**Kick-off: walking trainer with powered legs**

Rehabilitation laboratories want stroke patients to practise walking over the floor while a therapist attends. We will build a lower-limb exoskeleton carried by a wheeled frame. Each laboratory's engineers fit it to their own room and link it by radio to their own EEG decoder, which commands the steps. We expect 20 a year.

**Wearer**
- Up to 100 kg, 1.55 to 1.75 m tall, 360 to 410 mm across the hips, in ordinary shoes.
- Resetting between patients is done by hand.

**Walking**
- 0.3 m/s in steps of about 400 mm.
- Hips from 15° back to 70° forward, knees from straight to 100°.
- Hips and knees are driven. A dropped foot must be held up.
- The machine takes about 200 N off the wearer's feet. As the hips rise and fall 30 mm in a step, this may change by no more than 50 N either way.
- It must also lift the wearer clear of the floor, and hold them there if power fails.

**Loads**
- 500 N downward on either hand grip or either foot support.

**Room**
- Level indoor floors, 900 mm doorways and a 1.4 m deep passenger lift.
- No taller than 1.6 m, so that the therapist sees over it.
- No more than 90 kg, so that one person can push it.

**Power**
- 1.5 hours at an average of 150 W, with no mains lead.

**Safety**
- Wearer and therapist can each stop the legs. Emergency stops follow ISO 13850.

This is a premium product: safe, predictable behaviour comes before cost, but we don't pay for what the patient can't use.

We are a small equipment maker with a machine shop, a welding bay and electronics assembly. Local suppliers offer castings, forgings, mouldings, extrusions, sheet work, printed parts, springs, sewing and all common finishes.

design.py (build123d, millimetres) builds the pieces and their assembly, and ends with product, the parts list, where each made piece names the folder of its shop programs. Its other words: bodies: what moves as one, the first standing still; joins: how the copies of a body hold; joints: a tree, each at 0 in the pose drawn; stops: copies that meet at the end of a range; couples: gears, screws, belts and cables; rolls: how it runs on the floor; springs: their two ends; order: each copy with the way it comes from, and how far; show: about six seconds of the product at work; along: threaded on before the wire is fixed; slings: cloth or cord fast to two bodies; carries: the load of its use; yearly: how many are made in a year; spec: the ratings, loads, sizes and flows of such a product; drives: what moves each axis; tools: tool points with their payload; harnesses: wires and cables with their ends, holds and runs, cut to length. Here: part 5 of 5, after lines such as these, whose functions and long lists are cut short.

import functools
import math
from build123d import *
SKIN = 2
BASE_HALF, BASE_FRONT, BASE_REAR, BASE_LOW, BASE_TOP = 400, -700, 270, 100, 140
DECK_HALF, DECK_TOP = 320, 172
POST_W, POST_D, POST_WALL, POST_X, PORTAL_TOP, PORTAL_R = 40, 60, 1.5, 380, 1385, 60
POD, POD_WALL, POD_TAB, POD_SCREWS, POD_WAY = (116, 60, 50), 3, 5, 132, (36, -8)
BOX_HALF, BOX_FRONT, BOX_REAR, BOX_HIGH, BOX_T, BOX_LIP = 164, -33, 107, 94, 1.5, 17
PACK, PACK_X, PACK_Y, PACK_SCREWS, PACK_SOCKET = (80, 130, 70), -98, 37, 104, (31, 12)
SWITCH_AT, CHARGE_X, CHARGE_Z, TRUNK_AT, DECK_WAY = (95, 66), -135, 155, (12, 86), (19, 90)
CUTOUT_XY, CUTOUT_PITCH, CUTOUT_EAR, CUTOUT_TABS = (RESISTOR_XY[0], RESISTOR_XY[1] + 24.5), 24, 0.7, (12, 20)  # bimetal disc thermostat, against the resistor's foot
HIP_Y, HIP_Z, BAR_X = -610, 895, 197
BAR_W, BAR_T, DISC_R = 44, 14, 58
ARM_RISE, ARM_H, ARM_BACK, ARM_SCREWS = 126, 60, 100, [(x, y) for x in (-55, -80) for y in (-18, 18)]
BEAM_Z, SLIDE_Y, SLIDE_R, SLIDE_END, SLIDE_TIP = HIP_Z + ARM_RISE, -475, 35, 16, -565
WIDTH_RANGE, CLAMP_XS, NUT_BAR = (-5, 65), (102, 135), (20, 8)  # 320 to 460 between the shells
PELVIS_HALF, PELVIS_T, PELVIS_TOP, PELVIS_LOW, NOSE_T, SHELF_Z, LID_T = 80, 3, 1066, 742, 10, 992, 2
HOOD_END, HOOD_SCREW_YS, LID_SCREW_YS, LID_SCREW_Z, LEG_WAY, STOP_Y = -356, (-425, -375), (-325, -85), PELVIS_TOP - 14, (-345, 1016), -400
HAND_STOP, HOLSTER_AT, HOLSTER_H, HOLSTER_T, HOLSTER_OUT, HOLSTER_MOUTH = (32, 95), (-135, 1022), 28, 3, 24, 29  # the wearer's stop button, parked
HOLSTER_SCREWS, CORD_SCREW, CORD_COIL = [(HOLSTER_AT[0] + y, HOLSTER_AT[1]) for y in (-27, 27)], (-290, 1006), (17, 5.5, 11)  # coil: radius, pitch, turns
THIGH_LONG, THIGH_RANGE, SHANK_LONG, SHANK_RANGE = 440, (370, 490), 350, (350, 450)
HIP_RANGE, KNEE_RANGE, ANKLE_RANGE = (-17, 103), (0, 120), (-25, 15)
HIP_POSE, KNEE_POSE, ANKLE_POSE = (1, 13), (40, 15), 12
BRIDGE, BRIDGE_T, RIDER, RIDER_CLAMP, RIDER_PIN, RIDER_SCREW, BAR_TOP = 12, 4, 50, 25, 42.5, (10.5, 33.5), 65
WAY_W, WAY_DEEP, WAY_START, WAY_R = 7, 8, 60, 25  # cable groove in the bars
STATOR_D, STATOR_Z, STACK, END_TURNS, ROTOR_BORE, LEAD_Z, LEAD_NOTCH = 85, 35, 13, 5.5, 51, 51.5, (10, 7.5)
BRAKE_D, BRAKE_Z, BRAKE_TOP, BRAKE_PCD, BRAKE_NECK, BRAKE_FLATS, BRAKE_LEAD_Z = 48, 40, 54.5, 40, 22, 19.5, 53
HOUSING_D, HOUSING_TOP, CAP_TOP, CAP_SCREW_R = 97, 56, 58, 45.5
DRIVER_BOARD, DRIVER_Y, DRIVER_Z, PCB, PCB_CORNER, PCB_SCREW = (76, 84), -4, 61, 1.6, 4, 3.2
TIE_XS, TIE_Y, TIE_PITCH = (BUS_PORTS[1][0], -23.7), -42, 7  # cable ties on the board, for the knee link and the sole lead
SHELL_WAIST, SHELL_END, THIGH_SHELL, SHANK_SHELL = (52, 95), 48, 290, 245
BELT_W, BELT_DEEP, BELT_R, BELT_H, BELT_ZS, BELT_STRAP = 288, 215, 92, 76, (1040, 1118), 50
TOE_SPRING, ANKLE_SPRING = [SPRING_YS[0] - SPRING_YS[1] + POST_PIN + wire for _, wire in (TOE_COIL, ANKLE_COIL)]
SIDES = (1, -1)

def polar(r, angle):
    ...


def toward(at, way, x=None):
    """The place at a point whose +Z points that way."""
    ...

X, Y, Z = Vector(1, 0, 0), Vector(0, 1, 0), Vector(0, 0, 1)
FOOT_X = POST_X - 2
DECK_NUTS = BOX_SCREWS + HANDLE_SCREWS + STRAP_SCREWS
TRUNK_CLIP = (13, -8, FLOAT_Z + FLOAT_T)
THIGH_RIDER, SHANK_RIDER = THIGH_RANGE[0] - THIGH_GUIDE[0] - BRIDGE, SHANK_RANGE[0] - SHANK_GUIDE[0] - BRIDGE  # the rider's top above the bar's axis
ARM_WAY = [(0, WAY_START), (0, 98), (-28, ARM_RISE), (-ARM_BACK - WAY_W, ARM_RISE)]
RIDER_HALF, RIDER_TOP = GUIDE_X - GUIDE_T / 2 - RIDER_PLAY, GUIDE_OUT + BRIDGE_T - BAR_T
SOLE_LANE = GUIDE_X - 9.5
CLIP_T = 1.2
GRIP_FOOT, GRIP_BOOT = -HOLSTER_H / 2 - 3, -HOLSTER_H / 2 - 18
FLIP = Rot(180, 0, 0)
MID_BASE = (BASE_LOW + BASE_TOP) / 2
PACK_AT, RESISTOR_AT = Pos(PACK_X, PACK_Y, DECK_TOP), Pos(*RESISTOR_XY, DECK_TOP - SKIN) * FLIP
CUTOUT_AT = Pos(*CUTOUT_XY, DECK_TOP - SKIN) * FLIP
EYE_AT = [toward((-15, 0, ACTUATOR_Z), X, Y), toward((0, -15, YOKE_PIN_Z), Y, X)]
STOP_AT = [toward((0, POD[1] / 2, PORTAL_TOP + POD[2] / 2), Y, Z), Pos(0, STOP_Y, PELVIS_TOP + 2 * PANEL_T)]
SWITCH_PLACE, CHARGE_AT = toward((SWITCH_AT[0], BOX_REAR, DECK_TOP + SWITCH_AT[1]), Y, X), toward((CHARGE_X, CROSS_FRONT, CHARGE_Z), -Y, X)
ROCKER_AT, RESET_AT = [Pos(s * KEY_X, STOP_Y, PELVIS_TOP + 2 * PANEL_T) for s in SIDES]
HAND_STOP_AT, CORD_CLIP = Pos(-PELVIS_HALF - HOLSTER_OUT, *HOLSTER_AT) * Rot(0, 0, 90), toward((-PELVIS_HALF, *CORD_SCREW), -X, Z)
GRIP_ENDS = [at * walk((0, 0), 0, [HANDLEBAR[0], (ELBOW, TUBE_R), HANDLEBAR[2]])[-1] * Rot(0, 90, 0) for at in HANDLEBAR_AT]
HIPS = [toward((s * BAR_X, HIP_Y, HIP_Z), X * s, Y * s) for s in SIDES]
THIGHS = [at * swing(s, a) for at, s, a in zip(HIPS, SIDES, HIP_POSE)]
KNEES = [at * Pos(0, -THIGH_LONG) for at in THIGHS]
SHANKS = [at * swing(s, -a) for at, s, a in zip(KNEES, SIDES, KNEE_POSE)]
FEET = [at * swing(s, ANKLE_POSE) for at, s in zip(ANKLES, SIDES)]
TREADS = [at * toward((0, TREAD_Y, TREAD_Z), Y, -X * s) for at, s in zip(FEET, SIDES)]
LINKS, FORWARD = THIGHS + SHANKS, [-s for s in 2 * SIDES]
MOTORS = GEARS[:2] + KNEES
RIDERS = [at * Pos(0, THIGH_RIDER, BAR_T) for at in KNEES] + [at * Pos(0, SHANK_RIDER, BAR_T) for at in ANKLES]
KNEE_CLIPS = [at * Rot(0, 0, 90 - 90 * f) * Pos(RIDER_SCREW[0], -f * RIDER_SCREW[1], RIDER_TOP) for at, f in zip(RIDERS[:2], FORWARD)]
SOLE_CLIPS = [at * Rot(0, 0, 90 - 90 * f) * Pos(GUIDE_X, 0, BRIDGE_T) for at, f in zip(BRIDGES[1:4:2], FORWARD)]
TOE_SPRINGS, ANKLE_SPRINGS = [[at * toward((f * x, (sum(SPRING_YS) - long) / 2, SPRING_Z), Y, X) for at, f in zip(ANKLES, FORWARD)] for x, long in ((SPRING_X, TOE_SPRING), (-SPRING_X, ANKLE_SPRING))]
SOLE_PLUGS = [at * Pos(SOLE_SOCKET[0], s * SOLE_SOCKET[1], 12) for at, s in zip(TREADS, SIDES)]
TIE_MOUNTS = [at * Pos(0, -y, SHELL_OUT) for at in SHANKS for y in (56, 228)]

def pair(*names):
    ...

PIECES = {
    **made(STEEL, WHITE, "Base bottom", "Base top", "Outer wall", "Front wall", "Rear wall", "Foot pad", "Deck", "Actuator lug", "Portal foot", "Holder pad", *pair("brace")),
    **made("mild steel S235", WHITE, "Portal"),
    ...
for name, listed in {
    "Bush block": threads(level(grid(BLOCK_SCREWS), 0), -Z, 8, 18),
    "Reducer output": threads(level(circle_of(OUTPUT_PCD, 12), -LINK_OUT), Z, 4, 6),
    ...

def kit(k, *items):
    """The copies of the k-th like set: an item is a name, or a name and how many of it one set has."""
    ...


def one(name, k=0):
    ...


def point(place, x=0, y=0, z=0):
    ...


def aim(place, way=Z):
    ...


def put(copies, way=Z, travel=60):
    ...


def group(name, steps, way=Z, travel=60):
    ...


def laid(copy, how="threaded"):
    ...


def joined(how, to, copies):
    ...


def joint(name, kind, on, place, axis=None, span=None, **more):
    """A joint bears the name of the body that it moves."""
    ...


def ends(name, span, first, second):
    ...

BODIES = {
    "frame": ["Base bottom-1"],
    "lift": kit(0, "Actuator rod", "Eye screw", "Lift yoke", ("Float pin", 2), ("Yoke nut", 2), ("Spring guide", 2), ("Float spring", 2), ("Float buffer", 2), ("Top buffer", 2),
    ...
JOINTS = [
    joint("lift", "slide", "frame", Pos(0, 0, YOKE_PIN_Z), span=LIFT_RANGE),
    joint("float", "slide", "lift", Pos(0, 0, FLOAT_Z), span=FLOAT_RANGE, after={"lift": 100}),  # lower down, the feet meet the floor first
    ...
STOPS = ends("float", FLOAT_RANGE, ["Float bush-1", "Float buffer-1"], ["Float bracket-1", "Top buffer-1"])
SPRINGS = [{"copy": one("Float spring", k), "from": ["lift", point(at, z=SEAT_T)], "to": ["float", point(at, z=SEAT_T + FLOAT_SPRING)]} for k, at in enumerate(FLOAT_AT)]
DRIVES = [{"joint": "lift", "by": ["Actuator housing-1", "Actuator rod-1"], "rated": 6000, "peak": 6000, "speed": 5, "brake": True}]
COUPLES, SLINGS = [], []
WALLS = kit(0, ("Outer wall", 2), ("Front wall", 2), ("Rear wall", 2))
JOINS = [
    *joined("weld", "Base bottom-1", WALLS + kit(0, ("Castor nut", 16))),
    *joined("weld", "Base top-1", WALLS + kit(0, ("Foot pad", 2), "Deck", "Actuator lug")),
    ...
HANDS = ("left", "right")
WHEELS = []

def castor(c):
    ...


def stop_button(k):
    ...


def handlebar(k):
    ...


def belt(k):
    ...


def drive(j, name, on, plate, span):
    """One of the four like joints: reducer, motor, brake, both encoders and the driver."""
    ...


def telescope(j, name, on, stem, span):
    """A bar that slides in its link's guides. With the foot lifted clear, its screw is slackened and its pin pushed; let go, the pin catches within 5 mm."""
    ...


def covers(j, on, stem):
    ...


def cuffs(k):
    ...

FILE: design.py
def foot(k):
    side, out, back, up, down = HANDS[k], aim(FEET[k]), aim(FEET[k], -Z), aim(TREADS[k]), aim(TREADS[k], -Z)
    name, on, plate, span = f"{side} ankle", f"{side} shank length", f"{side.title()} footplate-1", [a - ANKLE_POSE for a in ANKLE_RANGE]
    bracket, pin, peg, strap, socket, plug = kit(k, "Ankle bracket", "Ankle pin", "Ankle peg", "Toe strap", "Sole socket", "Sole plug")
    bushes, coils, buckle = kit(k, ("Ankle bush", 2)), kit(k, "Toe spring", "Ankle spring"), kit(4 + k, "Leg buckle", "Leg buckle plug")
    BODIES[on] += [peg, *bushes, *coils, *kit(k, "Spring yoke", ("Yoke screw", 2), ("Upper post", 2))]
    BODIES[name] = [bracket, pin, plate, strap, socket, plug, *buckle, *kit(k, "Ankle washer", "Ankle screw", ("Lower post", 2), ("Tread screw", 3), "Sole", "Sole sensor", "Insole", "Heel cup", ("Heel screw", 2))]
    JOINTS.append(joint(name, "hinge", on, FEET[k], -X, span, after={"lift": 100}))  # lower down, the toe meets the floor first
    STOPS.extend(ends(name, span, [bracket, peg], [bracket, peg]))
    SPRINGS.extend({"copy": copy, "from": [name, point(at[k])], "to": [on, point(at[k], z=long)]} for copy, at, long in zip(coils, (TOE_SPRINGS, ANKLE_SPRINGS), (TOE_SPRING, ANKLE_SPRING)))
    JOINS.extend([*joined("press", one("Shank bar", k), [peg, *bushes]), *joined("glue", plate, [socket, strap, *kit(k, "Sole", "Sole sensor", "Insole")]),
                  [buckle[0], strap, "sew"], [pin, bracket, "press"], [plug, socket, "press"]])  # the plug latches, and its sleeve frees it
    return [put(bushes[0], back), put([bushes[1], peg], out), put(one("Spring yoke", k), back), put(kit(k, ("Yoke screw", 2)), back),
            *group(f"{side} foot", [put(plate), put(bracket, up), put(pin, back), put(kit(k, ("Tread screw", 3)), down), put([socket, *kit(k, "Sole sensor", "Heel cup")], up), put(kit(k, ("Heel screw", 2)), up),
                                    put(one("Insole", k), up), laid(strap), put(buckle, up), put(one("Sole", k), down), put(plug, up)], back),
            put(one("Ankle washer", k), out), put(one("Ankle screw", k), out), put(coils, out), put(kit(k, ("Upper post", 2), ("Lower post", 2)), out)]


def leg(k):
    side, s, slide, clamps = HANDS[k], SIDES[k], one("Hip slide", k), kit(k, ("Clamp screw", 2))
    width, hip, thigh, knee, shank = [f"{side} {n}" for n in ("width", "hip", "thigh length", "knee", "shank length")]
    arm, dowels = f"{side.title()} hip arm-1", kit(k, ("Arm dowel", 2))
    BODIES[width] = [slide, arm, *dowels, *kit(k, ("Arm screw", 4))]
    JOINTS.append(joint(width, "slide", "float", Pos(s * CLAMP_XS[0], SLIDE_Y, BEAM_Z), X * s, WIDTH_RANGE, holds_by=[one("Nut bar", k), slide]))
    JOINS.extend(joined("press", slide, dowels))
    STOPS.extend(ends(width, WIDTH_RANGE, [slide, clamps[1]], [slide, clamps[0]]))
    steps = [put(arm), *drive(k, hip, width, one("Thigh plate", k), [a - HIP_POSE[k] for a in HIP_RANGE]), *telescope(k, thigh, hip, "Thigh", [v - THIGH_LONG for v in THIGH_RANGE]),
             *drive(2 + k, knee, thigh, one("Shank plate", k), [a - KNEE_POSE[k] for a in KNEE_RANGE]), *telescope(2 + k, shank, knee, "Shank", [v - SHANK_LONG for v in SHANK_RANGE]),
             *covers(k, hip, "Thigh"), *covers(2 + k, knee, "Shank"), *foot(k), *cuffs(k)]
    return [*group(f"{side} slide", [put(slide), put(dowels, X * s)], X * s, 140), put(one("Nut bar", k), -Y, 20), put(kit(k, ("Clamp washer", 2)), Y, 20), put(clamps, Y, 40),
            *group(f"{side} leg", steps, X * s, 20), put(kit(k, ("Arm screw", 4)), X * s, 30)]


JOINS += [join for k in (0, 1) for join in (*joined("weld", one("Pelvis side", k), kit(0, "Pelvis flange", "Pelvis shelf", "Pelvis nose")),
                                            *joined("press", one("Pelvis side", k), kit(k, ("Side nut", 4))), [one("Leg grommet", k), one("Pelvis side", k), "snap"])]
ORDER = [
    put("Base bottom-1"), put(kit(0, ("Castor nut", 16))), *[put(wall) for wall in WALLS], *group("top skin", [put("Base top-1"), put(kit(0, ("Foot pad", 2)), -Z)]),
    *group("deck", [put("Deck-1"), put(kit(0, ("Deck nut", len(DECK_NUTS)), ("Standoff", 4), "Actuator lug"), -Z), put(kit(0, ("Resistor nut", 4), ("Holder pad", 2)))]), put(kit(0, *pair("brace"))),
    *[step for c in range(4) for step in castor(c)], put(["Rail plug-1", "Rail plug-2"], -Y), put(["Rail plug-3", "Rail plug-4"], Y),
    put("Dump resistor-1", -Z), put("Thermal cutout-1", -Z), put(kit(0, ("Resistor screw", 2), ("Cutout screw", 2)), -Z), put("Charge socket-1", -Y), put("Socket nut-1", Y, 25),
    put(kit(0, "Actuator housing", "Actuator motor", "Actuator rod")), put("Load pin-1", X, 45), put("Eye nut-1", -X, 15),
    put(kit(0, "Deck grommet", "Battery", "Power board", ("Deck handle", 2), ("Rod holder", 2))), put("Battery strap-1", Z, 80), put(kit(0, ("Holder washer", 8))),
    put(kit(0, ("Strap screw", 2), ("Board screw", 4), ("Handle screw", 4), ("Holder screw", 8))),
    *group("base box", [put("Board cover-1"), put("Main switch-1", Y), put("Trunk grommet-1")], Z, 680),
    {"put": ["Battery cover-1"], "path": [[0, 0, 100], [-40, 0, 0], [0, 180, 0]]}, put(kit(0, ("Cover screw", 8)), Z, 100),
    put(kit(0, ("Guide rod", 2))), put(kit(0, ("Pinch screw", 2)), Y, 40),
    *group("yoke", [put("Lift yoke-1"), put(kit(0, ("Float pin", 2))), put(kit(0, ("Yoke nut", 2)), -Z), put(kit(0, ("Spring guide", 2)), Z, 370), put(kit(0, ("Float buffer", 2)), Z, 240)], Z, 110),
    put("Eye screw-1", Y), put("Eye nut-2", -Y), put(kit(0, ("Float spring", 2)), Z, 370),
    *group("carriage", [put("Carriage plate-1"), *group("bracket", [put("Float bracket-1"), put(kit(0, ("Float bush", 2)), -Z)], Y), put(kit(0, ("Bush block", 4)), Y),
                        put(kit(0, ("Block bolt", 16), ("Float bolt", 2), ("Pelvis dowel", 2)), -Y),
                        *group("pelvis box", [put("Pelvis flange-1"), put(kit(0, ("Pelvis side", 2)), -Y), put(kit(0, ("Side nut", 4)), -X, 20), put(kit(1, ("Side nut", 4)) + kit(0, ("Holster nut", 3)), X, 20),
                                              *group("shelf", [put("Pelvis shelf-1"), put(kit(1, ("Standoff", 4)), -Z)], -Y, 450), put("Pelvis nose-1", -Y),
                                              put("Leg grommet-1", X), put("Leg grommet-2", -X)], -Y),
                        put(kit(0, ("Pelvis bolt", 4)), Y), *[put(nut, -Y, 20) for nut in kit(0, ("Pelvis nut", 4))]], Z, 650),
    put(kit(0, ("Top buffer", 2))), put(kit(0, ("Float washer", 2))), put(kit(0, ("Float nut", 2))),
    put(kit(1, ("Rod holder", 2))), *group("portal", [put("Portal-1"), put("Portal grommet-1"), put(kit(0, ("Portal foot", 2)) + kit(1, ("Holder pad", 2)), -Z)]),
    *[put(bolt) for bolt in kit(0, ("Portal bolt", 8))], put(kit(1, ("Holder washer", 8)), -Z), put(kit(1, ("Holder screw", 8)), -Z), put(kit(1, ("Pinch screw", 2)), -Y),
    *group("pod", [put("Top pod-1"), *stop_button(0)]), put(kit(0, ("Pod screw", 2))),
    put(kit(0, "Control board", "Trunk clip"), Z, 90), put(kit(1, ("Board screw", 4)) + ["Clip screw-1"], Z, 90),
    put("Pelvis beam-1", -Y), put("Back plate-1", -Y), put(kit(0, ("Beam screw", 6)), -Y), *leg(0), *leg(1),
    put(kit(0, "Holster", "Cord clip"), -X, 30), put(kit(0, ("Holster screw", 3)), -X, 30), put(kit(0, "Hand stop", "Hand stop head"), -X, 40),
    *group("hood", [put("Pelvis hood-1"), put(kit(0, "Lift rocker", "Reset button")), *stop_button(1)]), put("Pelvis lid-1"),
    *[put(kit(k, ("Hood screw", 2), ("Side screw", 2)), X * s, 15) for k, s in enumerate(SIDES)],
    *belt(0), *belt(1), *handlebar(0), *handlebar(1),
]


# PACK, 46.8 V (54.6 V full), 25 A fuse: through two DC contactors in series it becomes VMOT.
# VMOT, 24 A: three AWG16 pairs in the trunk (27 A at their contacts), then a slow 12.5 A fuse for each leg, and on beside the twisted CAN pair to the hip's and the knee's driver.
#   The motors' phases, 8 A and 16 A at peak torque, go through MR30 plugs, good for 15 A and 30 A at peak.
#   At 58 V a chopper turns braking energy into heat in the resistor under the deck, which has a slow 2 A fuse and a thermal cut-out.
# SWITCHED, 3 A fuse, behind the main switch: three converters, for the lift (24 V, 5 A), for +24V_CTL, and for the power board's supervisor (3.3 V).
# +24V_CTL, 0.75 A fuse: the control board, and two stop channels. Each runs through the hand, pelvis and portal stops, the watchdog's relay and a self-holding relay to one contactor.
#   The supervisor kicks the watchdog only while the chopper is sound and the controller reports that all four drivers answer, follow, and agree with both their encoders.
#   After a stop the legs stay dead until the reset button is pressed; the supervisor bars it while a contactor sticks or the charger is plugged in.
#   The precharge resistor bridges the second contactor only, so that nothing reaches VMOT past an open stop.
# Controller and supervisor talk by RS-485 over a twisted pair in the trunk, with a TVS array at the socket on each board.
# Each driver takes its motor's and its brake's plug, and carries two absolute encoders, the link's and the rotor's. Without VMOT the brakes shut.
# The hip's driver also reads the sole of its leg.
# The lift runs while its rocker is held. The supervisor reads its height from the actuator's potentiometer, and its load from the load pin.
# The knee's driver is the same board: its sole and bus out sockets stay empty, and its switch ends the bus.

def socket_of(board, ref, **more):
    return {"board": board, "ref": ref, **more}


def terminal(copy, by, place, **more):
    """An end whose wires leave along the place's Z, in a row along its X."""
    return {"on": copy, "by": by, "at": point(place), "out": aim(place), "row": aim(place, X), **more}


def held(place, way, **how):
    return {**how, "at": point(place), "along": aim(place, way)}


def clipped(copy, place, d):
    return held(place * Pos(-8 - d / 2, 0, d / 2 + CLIP_T), Y, by=copy)


def run(*via, **more):
    return {"via": [list(v) if isinstance(v, tuple) else v for v in via], **more}


def stop_terminals(k):
    return {name: terminal(one("Stop contacts", k), "ferrule", STOP_AT[k] * toward((0, s * 19, -39), Y * s, X), pitch=10) for name, s in (("in", 1), ("out", -1))}


STOP_COLOURS, PORTAL_NETS = ("brown", "white", "blue", "grey"), "STOP_A CHAIN_A STOP_B CHAIN_B"


def stop_wires(nets):
    ways = ("in.1", "out.1", "in.2", "out.2")
    return [[net, f"plug.{n + 1}", to, f"AWG24 silicone {colour}", 0.2] for n, (net, to, colour) in enumerate(zip(nets.split(), ways, STOP_COLOURS))]


def switch_tabs(copy, place):
    return terminal(copy, "spade 4.8", place * Pos(0, 0, -18) * FLIP, pitch=7)


def straight_through(cores):
    """Single wires, pin to pin; None leaves a pin to a twisted pair."""
    return [[core[0], f"from.{n}", f"to.{n}", f"AWG{core[1]} silicone {core[2]}", core[3]] for n, core in enumerate(cores, 1) if core]


def twisted_pair(nets, pins):
    """Two fine-stranded AWG26 wires with a lay of 20 mm and no jacket, twisted right up to both plugs."""
    return {"kind": "2x0.14 PTFE twisted pair", "d": 1.8, "from": "from", "to": "to", "cores": [[net, str(pin), str(pin), colour, 0.05] for net, pin, colour in zip(nets, pins, ("yellow", "green"))]}


def leg_bus(rail, amps):
    """Three contacts and three wires share each pole: 15 A and 16 A behind the leg's 12.5 A fuse."""
    poles = ((rail, 1, "red"), ("GND", 5, "black"))
    return {"wires": [[net, f"from.{pin}", f"to.{pin}", f"AWG20 PTFE {colour}", amps / 3] for net, first, colour in poles for pin in range(first, first + 3)],
            "cables": [twisted_pair(("CANH", "CANL"), (4, 8))]}


def drive_leads(j):
    """The motor's and the brake's own leads, each with a plug for the driver board's edge."""
    name, board, at = f"{HANDS[j % 2].title()} {('hip', 'knee')[j // 2]}", one("Driver board", j), MOTORS[j]
    motor = {"name": f"{name} motor", "after": one("Driver screw", 4 * j),
             "ends": {"from": terminal(one("Windings", j), "lead", at * toward((HOUSING_D / 2, 0, LEAD_Z), X, Y), pitch=3), "to": socket_of(board, "J4")},
             "runs": [run("from", 29, point(at, 60, 0, 59), "to", dressed=True)],
             "wires": [[f"PHASE_{phase}", f"from.{n + 1}", f"to.{n + 1}", f"AWG16 PTFE {colour}", 8] for n, (phase, colour) in enumerate(zip("WVU", ("blue", "yellow", "red")))]}
    brake = {"name": f"{name} brake", "after": one("Brake screw", 3 * j),
             "ends": {"from": terminal(one("Brake", j), "lead", at * toward((-BRAKE_D / 2, 0, BRAKE_LEAD_Z), -X, -Y), pitch=1.2), "to": socket_of(board, "J5", after=one("Driver screw", 4 * j))},
             "runs": [run("from", 44, point(at, -31, 0, 56), point(at, -40, 0, 59.3), point(at, -49, 0, 59.4), point(at, -53, 0, 63), point(at, -49, 0, 66.5), "to", cover="sleeve", dressed=True)],
             "wires": [[net, f"from.{n + 1}", f"to.{n + 1}", f"AWG26 PTFE {colour}", 0.1] for n, (net, colour) in enumerate((("BRAKE_FEED", "red"), ("BRAKE", "black")))]}
    return [motor, brake]


def leg_harnesses(k):
    side, s, f, hip, knee = HANDS[k].title(), SIDES[k], FORWARD[k], one("Driver board", k), one("Driver board", 2 + k)
    arm, bar, thigh, lane = f"{side} hip arm-1", one("Thigh bar", k), THIGHS[k], BAR_T - WAY_DEEP + 2.7
    groove = [FilletPolyline(*ARM_WAY, radius=WAY_R) @ (n / 20) for n in range(11, 3, -1)]
    bight = (BAR_T + RIDER_TOP + 3.7 - lane) / 2
    turn = [polar(bight, a) for a in range(90, -91, -30)]
    ties = [held(MOTORS[k] * Pos(x, TIE_Y, DRIVER_Z + PCB + r), Y, tie=hip) for x, r in zip(TIE_XS, (3.2, 1.7))]
    feed = {"name": f"{side} leg feed", "after": one("Driver screw", 4 * k),
            "ends": {"from": socket_of("Control board-1", f"J{2 + k}", out=list(-Y), after=one("Arm screw", 4 * k), keyed="label"), "to": socket_of(hip, "J1", keyed="length")},
            "holds": {"rear": held(HIPS[k] * Pos(f * (8 - ARM_BACK), ARM_RISE, lane), X, tie=arm), "low": held(HIPS[k] * Pos(0, 82, lane), Y, by="tape", on=arm)},
            "runs": [run("from", 390, (s * 36, -320, LEG_WAY[1]), (s * PELVIS_HALF, *LEG_WAY), (s * 186, -385, BEAM_Z), "rear", cover="braid"),
                     run("rear", 119, *[point(HIPS[k], f * p.X, p.Y, lane) for p in groove], "low", cover="braid", dressed=True),
                     run("low", 101, point(HIPS[k], 0, 62, 12), point(HIPS[k], -f * 3, 59, 26), point(HIPS[k], -f * 22, 53, 38), point(MOTORS[k], 0, 57, 56), "to", cover="braid", dressed=True)],
            **leg_bus(f"VMOT_{side.upper()}>VMOT", 12)}
    link = {"name": f"{side} knee link", "after": one("Driver screw", 8 + 4 * k),
            "ends": {"from": socket_of(hip, "J2", keyed="length"), "to": socket_of(knee, "J1", keyed="length", fitted_in_place=True)},
            "holds": {"tie": ties[0], "clip": clipped(one("Knee clip", k), KNEE_CLIPS[k], 5), "high": held(KNEES[k] * Pos(0, THIGH_RIDER - RIDER - 12, lane), Y, by="tape", on=bar),
                      "low": held(KNEES[k] * Pos(0, 82, lane), Y, by="tape", on=bar)},
            "runs": [run("from", 8.8, "tie", cover="braid"),
                     run("tie", 312, point(thigh, f * 25, -85, 62), point(thigh, -f * 32, -170, 58), point(thigh, -f * 36, -220, 56), point(thigh, -f * 18, -243, 49), point(thigh, 0, -220, 40), "clip", cover="braid"),
                     run("clip", 101, *[point(RIDERS[k], 0, y - 21, z + bight + lane - BAR_T) for y, z in turn], "high", cover="braid", dressed=True),
                     run("high", 140, "low", cover="braid", dressed=True),
                     run("low", 81, point(KNEES[k], 0, 62, 12), point(KNEES[k], 0, 59, 26), point(KNEES[k], 0, 58, 54), "to", cover="braid", dressed=True)],
            **leg_bus("VMOT", 6)}
    sole = {"name": f"{side} sole lead", "after": one("Ankle screw", k),
            "ends": {"from": socket_of(hip, "J3", after=one("Driver screw", 8 + 4 * k)), "to": terminal(one("Sole socket", k), "push-pull 5", SOLE_PLUGS[k] * Pos(0, 0, 26), drawn=one("Sole plug", k))},
            "holds": {"tie": ties[1], "clip": clipped(one("Sole clip", k), SOLE_CLIPS[k], 3),
                      **{name: held(TIE_MOUNTS[2 * k + n] * Pos(0, 0, 5.7), Y, tie=one("Tie mount", 2 * k + n)) for n, name in enumerate(("high", "low"))}},
            "runs": [run("from", 16, "tie", 282, point(thigh, f * 34, -100, 48), point(thigh, f * 32, -190, 48), "clip", cover="sleeve"),
                     run("clip", 305, point(thigh, f * SOLE_LANE, -THIGH_SHELL, 44), point(thigh, f * 8, -350, 105), point(KNEES[k], 0, 10, 108), "high", cover="sleeve"),
                     run("high", 173, "low", cover="sleeve"),
                     run("low", 325, point(SHANKS[k], -f * 50, -305, 68), point(SHANKS[k], -f * 112, -285, 35), point(SHANKS[k], -f * 92, -310, 0), "to", cover="sleeve")],
            "wires": straight_through([("+3V3", 28, "red", 0.01), *[(f"SOLE{n + 1}", 28, colour, 0.01) for n, colour in enumerate(("white", "yellow", "green", "blue"))]])}
    return [feed, link, sole]


def coiled_cord():
    """The hand stop's cord as it hangs drawn together; pulled out, it reaches either grip."""
    r, pitch, turns = CORD_COIL
    (y, z), x = CORD_SCREW, -PELVIS_HALF - 4
    axis, end = toward((x - r, y + 40, z - 32), Y, X), y + 40 + turns * pitch
    bight = toward(((x - PELVIS_HALF - HOLSTER_OUT) / 2, (end + HOLSTER_AT[0]) / 2, z - 32), (HOLSTER_AT[0] - end, HOLSTER_OUT - 4, 0), Z)
    across = math.hypot(HOLSTER_AT[0] - end, HOLSTER_OUT - 4)
    return [(x, y + 33.5, z - 16.5), *[point(axis, *polar(r, 30 * n), pitch * n / 12) for n in range(12 * turns + 1)], *[point(bight, *polar(across / 2, a)) for a in range(120, 271, 30)]]


BOX_TOP, PORTAL_MID = DECK_TOP + BOX_HIGH, PORTAL_TOP - POST_W / 2
INLINE = toward((280, 0, MID_BASE), X, Y)  # the portal's lead parts here, over the hand hole
HARNESSES = [
    {"name": "Pack", "after": "Board screw-1",
     "ends": {"from": socket_of("Power board-1", "J1", keyed="length"), "to": terminal("Battery-1", "XT60", PACK_AT * toward((PACK[0] / 2, *PACK_SOCKET), X, Y), keyed="length")},
     "runs": [run("from", 75, "to")],
     "wires": straight_through([("GND", 12, "black", 25), ("PACK", 12, "red", 25)])},
    {"name": "Lift", "after": "Board screw-1",
     "ends": {"from": socket_of("Power board-1", "J5"), "to": terminal("Actuator housing-1", "lead", toward((26, 30, 240), X, Y), pitch=3)},
     "runs": [run("from", 60, "to", cover="twisted")],
     "wires": straight_through([("LIFT_B", 18, "blue", 4), ("LIFT_A", 18, "brown", 4)])},
    *[{"name": f"Lift {net.lower()}", "after": "Board screw-1", "ends": {"from": socket_of("Power board-1", ref), "to": terminal(copy, "lead", place, pitch=1.5)},
       "runs": [run("from", long, "to", cover="twisted")], "wires": straight_through([("+3V3", 26, "red", 0.01), (net, 26, "white", 0.01), ("GND", 26, "black", 0.01)])}
      for net, ref, copy, place, long in (("HEIGHT", "J7", "Actuator housing-1", toward((26, 8, 240), X, Y), 90), ("FORCE", "J8", "Load pin-1", EYE_AT[0] * Pos(0, 10, 40.15), 70))],
    {"name": "Main switch", "after": "Board screw-1",
     "ends": {"from": socket_of("Power board-1", "J3"), "to": switch_tabs("Main switch-1", SWITCH_PLACE)},
     "runs": [run("from", 110, (104, 22, 240), "to")],
     "wires": straight_through([("TO_SWITCH", 20, "red", 2.5), ("SWITCHED", 20, "orange", 2.5)])},
    {"name": "Charger and resistor", "after": "Board screw-1",
     "ends": {"board": socket_of("Power board-1", "J6", fitted_in_place=True), "charger": terminal("Charge socket-1", "solder", CHARGE_AT * Pos(0, 0, -19) * FLIP, pitch=2.5),
              **{name: terminal("Dump resistor-1", "solder", RESISTOR_AT * toward((s * 33, -1.5, 8), -Y, X)) for name, s in zip(("far", "near"), SIDES)}},
     "holds": {"fork": held(Pos(DECK_WAY[0] - 2, 55, 135), Y), "deck": held(Pos(CHARGE_X, 10, DECK_TOP - SKIN - 2.2), Y, by="tape", on="Deck-1")},
     "runs": [run("board", 180, (45, 96, 228), (DECK_WAY[0] - 2, DECK_WAY[1] - 2, DECK_TOP), "fork", cover="sleeve"), run("fork", 75, "near"), run("fork", 140, (100, 45, 145), "far"),
              run("fork", 215, (0, 30, 128), (-110, 50, 150), "deck", 50, "charger", cover="sleeve")],
     "wires": [["CHARGE", "board.1", "charger.1", "AWG20 silicone yellow", 2], ["GND", "board.2", "charger.2", "AWG20 silicone black", 2], ["CHARGING", "board.3", "charger.3", "AWG22 silicone white", 0.01],
               ["DUMP_FEED", "board.4", "near.1", "AWG16 silicone red", 6], ["DUMP", "board.5", "far.1", "AWG16 silicone blue", 6]]},

    {"name": "Cut-out", "after": "Board screw-1",
     "ends": {"from": socket_of("Power board-1", "J9"), "to": terminal("Thermal cutout-1", "spade 6.3", CUTOUT_AT * Pos(0, 0, 13), pitch=CUTOUT_TABS[0])},
     "holds": {"deck": held(Pos(70, 105, DECK_TOP - SKIN - 1.6), X, by="tape", on="Deck-1")},
     "runs": [run("from", 165, (50, 103, 205), (DECK_WAY[0] - 2, DECK_WAY[1] + 5, DECK_TOP), (35, 102, 154), "deck", 150, (100, 75, 130), "to", cover="twisted")],
     "wires": straight_through([("+24V_CTL", 24, "brown", 0.01), ("COOL", 24, "white", 0.01)])},
    {"name": "Base stop", "after": "Board screw-1",
     "ends": {"from": socket_of("Power board-1", "J4"), "to": {"by": "JST SM 4", "at": point(INLINE), "out": aim(INLINE, -Z), "row": aim(INLINE, X), "mates": "Portal stop.plug"}},
     "holds": {"deck": held(Pos(160, 65, DECK_TOP - SKIN - 2.1), X, by="tape", on="Deck-1")},
     "runs": [run("from", 240, (42, 94, 212), (DECK_WAY[0] + 3, DECK_WAY[1] + 3, DECK_TOP), (60, 80, 148), "deck", 145, "to", cover="sleeve")],
     "wires": straight_through([(net, 24, colour, 0.2) for net, colour in zip(PORTAL_NETS.split(), STOP_COLOURS)])},
    {"name": "Portal stop", "after": "Portal foot-1",
     "ends": {"plug": {"by": "JST SM 4", "at": point(INLINE), "out": aim(INLINE), "row": aim(INLINE, X), "mates": "Base stop.to", "after": "Portal bolt-8"}, **stop_terminals(0)},
     "holds": {"fork": held(Pos(*POD_WAY, PORTAL_TOP), Z)},
     "runs": [run("plug", 1700, (340, 0, 116), (FOOT_X, 0, BASE_TOP), (POST_X, 0, PORTAL_MID - PORTAL_R), (POST_X - PORTAL_R, 0, PORTAL_MID), (70, -8, PORTAL_MID - 8), "fork", cover="sleeve"),
              run("fork", 32, "in"), run("fork", 110, (25, -22, 1402), (-25, -22, 1406), (-36, -15, 1409), "out")],
     "wires": stop_wires(PORTAL_NETS)},
    {"name": "Trunk", "after": "Clip screw-1",
     "ends": {"from": socket_of("Power board-1", "J2", after="Board screw-1"), "to": socket_of("Control board-1", "J1", fitted_in_place=True)},
     "holds": {"motor": held(Pos(7, 71.2, 330), Z, tie="Actuator motor-1"), **{name: held(Pos(0, 24.2, z), Z, tie="Actuator housing-1") for name, z in (("middle", 460), ("tube", 560))},
               "clip": clipped("Trunk clip-1", Pos(*TRUNK_CLIP), 10)},
     "runs": [run("from", 150, (*TRUNK_AT, BOX_TOP), "motor", cover="braid"), run("motor", 145, "middle", 100.5, "tube", cover="braid"),
              run("tube", 745, (0, 160, 720), (0, 245, 880), (0, 110, 1020), "clip", cover="braid"), run("clip", 160, "to", cover="braid")],
     "wires": straight_through([*3 * [("VMOT", 16, "red", 8)], ("+24V_CTL", 24, "brown", 0.5), ("STOP_A", 24, "white", 0.2), ("KEY_UP", 24, "violet", 0.01), None,
                                *3 * [("GND", 16, "black", 8)], ("RESET", 24, "blue", 0.05), ("STOP_B", 24, "grey", 0.2), ("KEY_DOWN", 24, "orange", 0.01)]),
     "cables": [twisted_pair(("LINK_A", "LINK_B"), (7, 14))]},
    {"name": "Hand stop", "after": "Hand stop-1",
     "ends": {"from": socket_of("Control board-1", "J6"), "to": terminal("Hand stop-1", "lead", HAND_STOP_AT * Pos(0, 0, GRIP_BOOT) * FLIP)},
     "holds": {"clip": clipped("Cord clip-1", CORD_CLIP, 4)},
     "runs": [run("from", 255, (-48, -290, 1040), (-52, -335, 1024), (-PELVIS_HALF, LEG_WAY[0] + 2, LEG_WAY[1] + 4), (-102, -335, 1008), "clip"), run("clip", 1335, *coiled_cord(), "to", dressed=True)],
     "cables": [{"kind": "4x0.14 coiled cable", "d": 3.9, "from": "from", "to": "to",
                 "cores": [[net, str(n), str(n), colour, 0.2] for n, (net, colour) in enumerate(zip("+24V_CTL HAND_A +24V_CTL HAND_B".split(), STOP_COLOURS), 1)]}]},
    {"name": "Pelvis stop", "after": "Clip screw-1",
     "ends": {"plug": socket_of("Control board-1", "J4"), **stop_terminals(1)},
     "holds": {"fork": held(Pos(0, -310, 1040), Y)},
     "runs": [run("plug", 76, "fork", cover="sleeve"), run("fork", 85, (-20, -350, 1040), "in"), run("fork", 170, (28, -380, 1036), (22, -435, 1032), "out")],
     "wires": stop_wires("HAND_A STOP_A HAND_B STOP_B")},
    {"name": "Keys", "after": "Clip screw-1",
     "ends": {"board": socket_of("Control board-1", "J5"), "rocker": switch_tabs("Lift rocker-1", ROCKER_AT), "reset": switch_tabs("Reset button-1", RESET_AT)},
     "holds": {"fork": held(Pos(0, -310, 1010), Y)},
     "runs": [run("board", 115, (-16, -262, 1040), "fork", cover="sleeve"), run("fork", 150, (20, -385, 1002), "rocker"), run("fork", 150, (-20, -385, 1002), "reset")],
     "wires": [[net, f"board.{n + 1}", to, f"AWG22 silicone {colour}", 0.05] for n, (net, to, colour) in
               enumerate((("KEY_UP", "rocker.1", "violet"), ("GND", "rocker.2", "black"), ("KEY_DOWN", "rocker.3", "orange"), ("STOP_A", "reset.1", "white"), ("RESET", "reset.2", "blue")))]},
    *[lead for j in range(4) for lead in drive_leads(j)], *leg_harnesses(0), *leg_harnesses(1),
]


# The controller's limits. They hold for every length, width and height, so that it needn't know the settings; a joint that passes one drops the watchdog.
HIP_LIMIT = 80  # keeps the thigh shell 30 mm from the grip while walking; the rest of the range is for sitting, with the handlebars swung open
KNEE_LIMITS = {-17: 15, -10: 35, 10: 95, 20: 120}  # by hip angle: they keep the foot 30 mm from the base, the guide rods and the pelvis box


def limited(hip, knee, ankle):
    corners = list(KNEE_LIMITS.items())
    most = [low + (high - low) * (hip - a) / (b - a) for (a, low), (b, high) in zip(corners, corners[1:]) if a <= hip <= b]
    return min(hip, HIP_LIMIT), min([knee, *most]), ankle


def stride(left, right, roll):
    """Hip, knee and ankle angles of each leg, from upright. The float lets the hips sink while both feet are down."""
    move = {"roll": roll, "float": -BOB if STRIKE in (left, right) else BOB}
    for k, angles in enumerate((left, right)):
        move.update({f"{HANDS[k]} {name}": a - pose for name, a, pose in zip(("hip", "knee", "ankle"), limited(*angles), (HIP_POSE[k], KNEE_POSE[k], ANKLE_POSE))})
    return {"move": move, "seconds": 0.7}


STRIKE, STANCE, PUSH, SWUNG, STEP_UP, BOB = (25, 5, 0), (3, 10, 6), (-13, 25, -3), (22, 62, 5), (62, 75, 5), 10
product = {
    "name": "Lower limb rehabilitation exoskeleton walker",
    "yearly": 20,
    "pieces": PIECES,
    "bodies": BODIES,
    "joins": JOINS,
    "joints": JOINTS,
    "stops": STOPS,
    "couples": COUPLES,
    "springs": SPRINGS,
    "slings": SLINGS,
    "drives": DRIVES,
    "tools": [{"on": "Back plate-1", "at": [0, HIP_Y, BELT_ZS[0]], "payload_kg": 100}],  # of the wearer's weight, a swinging leg's 16 kg rides in its cuffs and on its footplate
    "rolls": {"along": [0, -1, 0], "wheels": WHEELS},
    "harnesses": HARNESSES,
    "order": ORDER,
    "show": [{"move": {"lift": 28}, "seconds": 1.5}, stride(SWUNG, STANCE, 120), stride(STRIKE, PUSH, 300), stride(STANCE, SWUNG, 480), stride(PUSH, STRIKE, 660),
             stride(STEP_UP, STANCE, 840), stride(STRIKE, PUSH, 1020), stride(STANCE, STEP_UP, 1200), stride(STANCE, STANCE, 1260)],
    "carries": [{"on": ["Back plate-1"], "newtons": 1000}, {"on": ["Grip sleeve-1", "Grip sleeve-2"], "newtons": 400}],
    "spec": {"grams": 70000,
             "volts": 46.8, "watts": 150, "run_hours": 1.5,
             "loads": [{"on": copy, "newtons": 500, "way": [0, 0, -1], "at": point(at)} for copy, at in
                       (("Right footplate-1", TREADS[1]), ("Left handlebar-1", GRIP_ENDS[0] * Pos(0, 0, -60)))]},
}
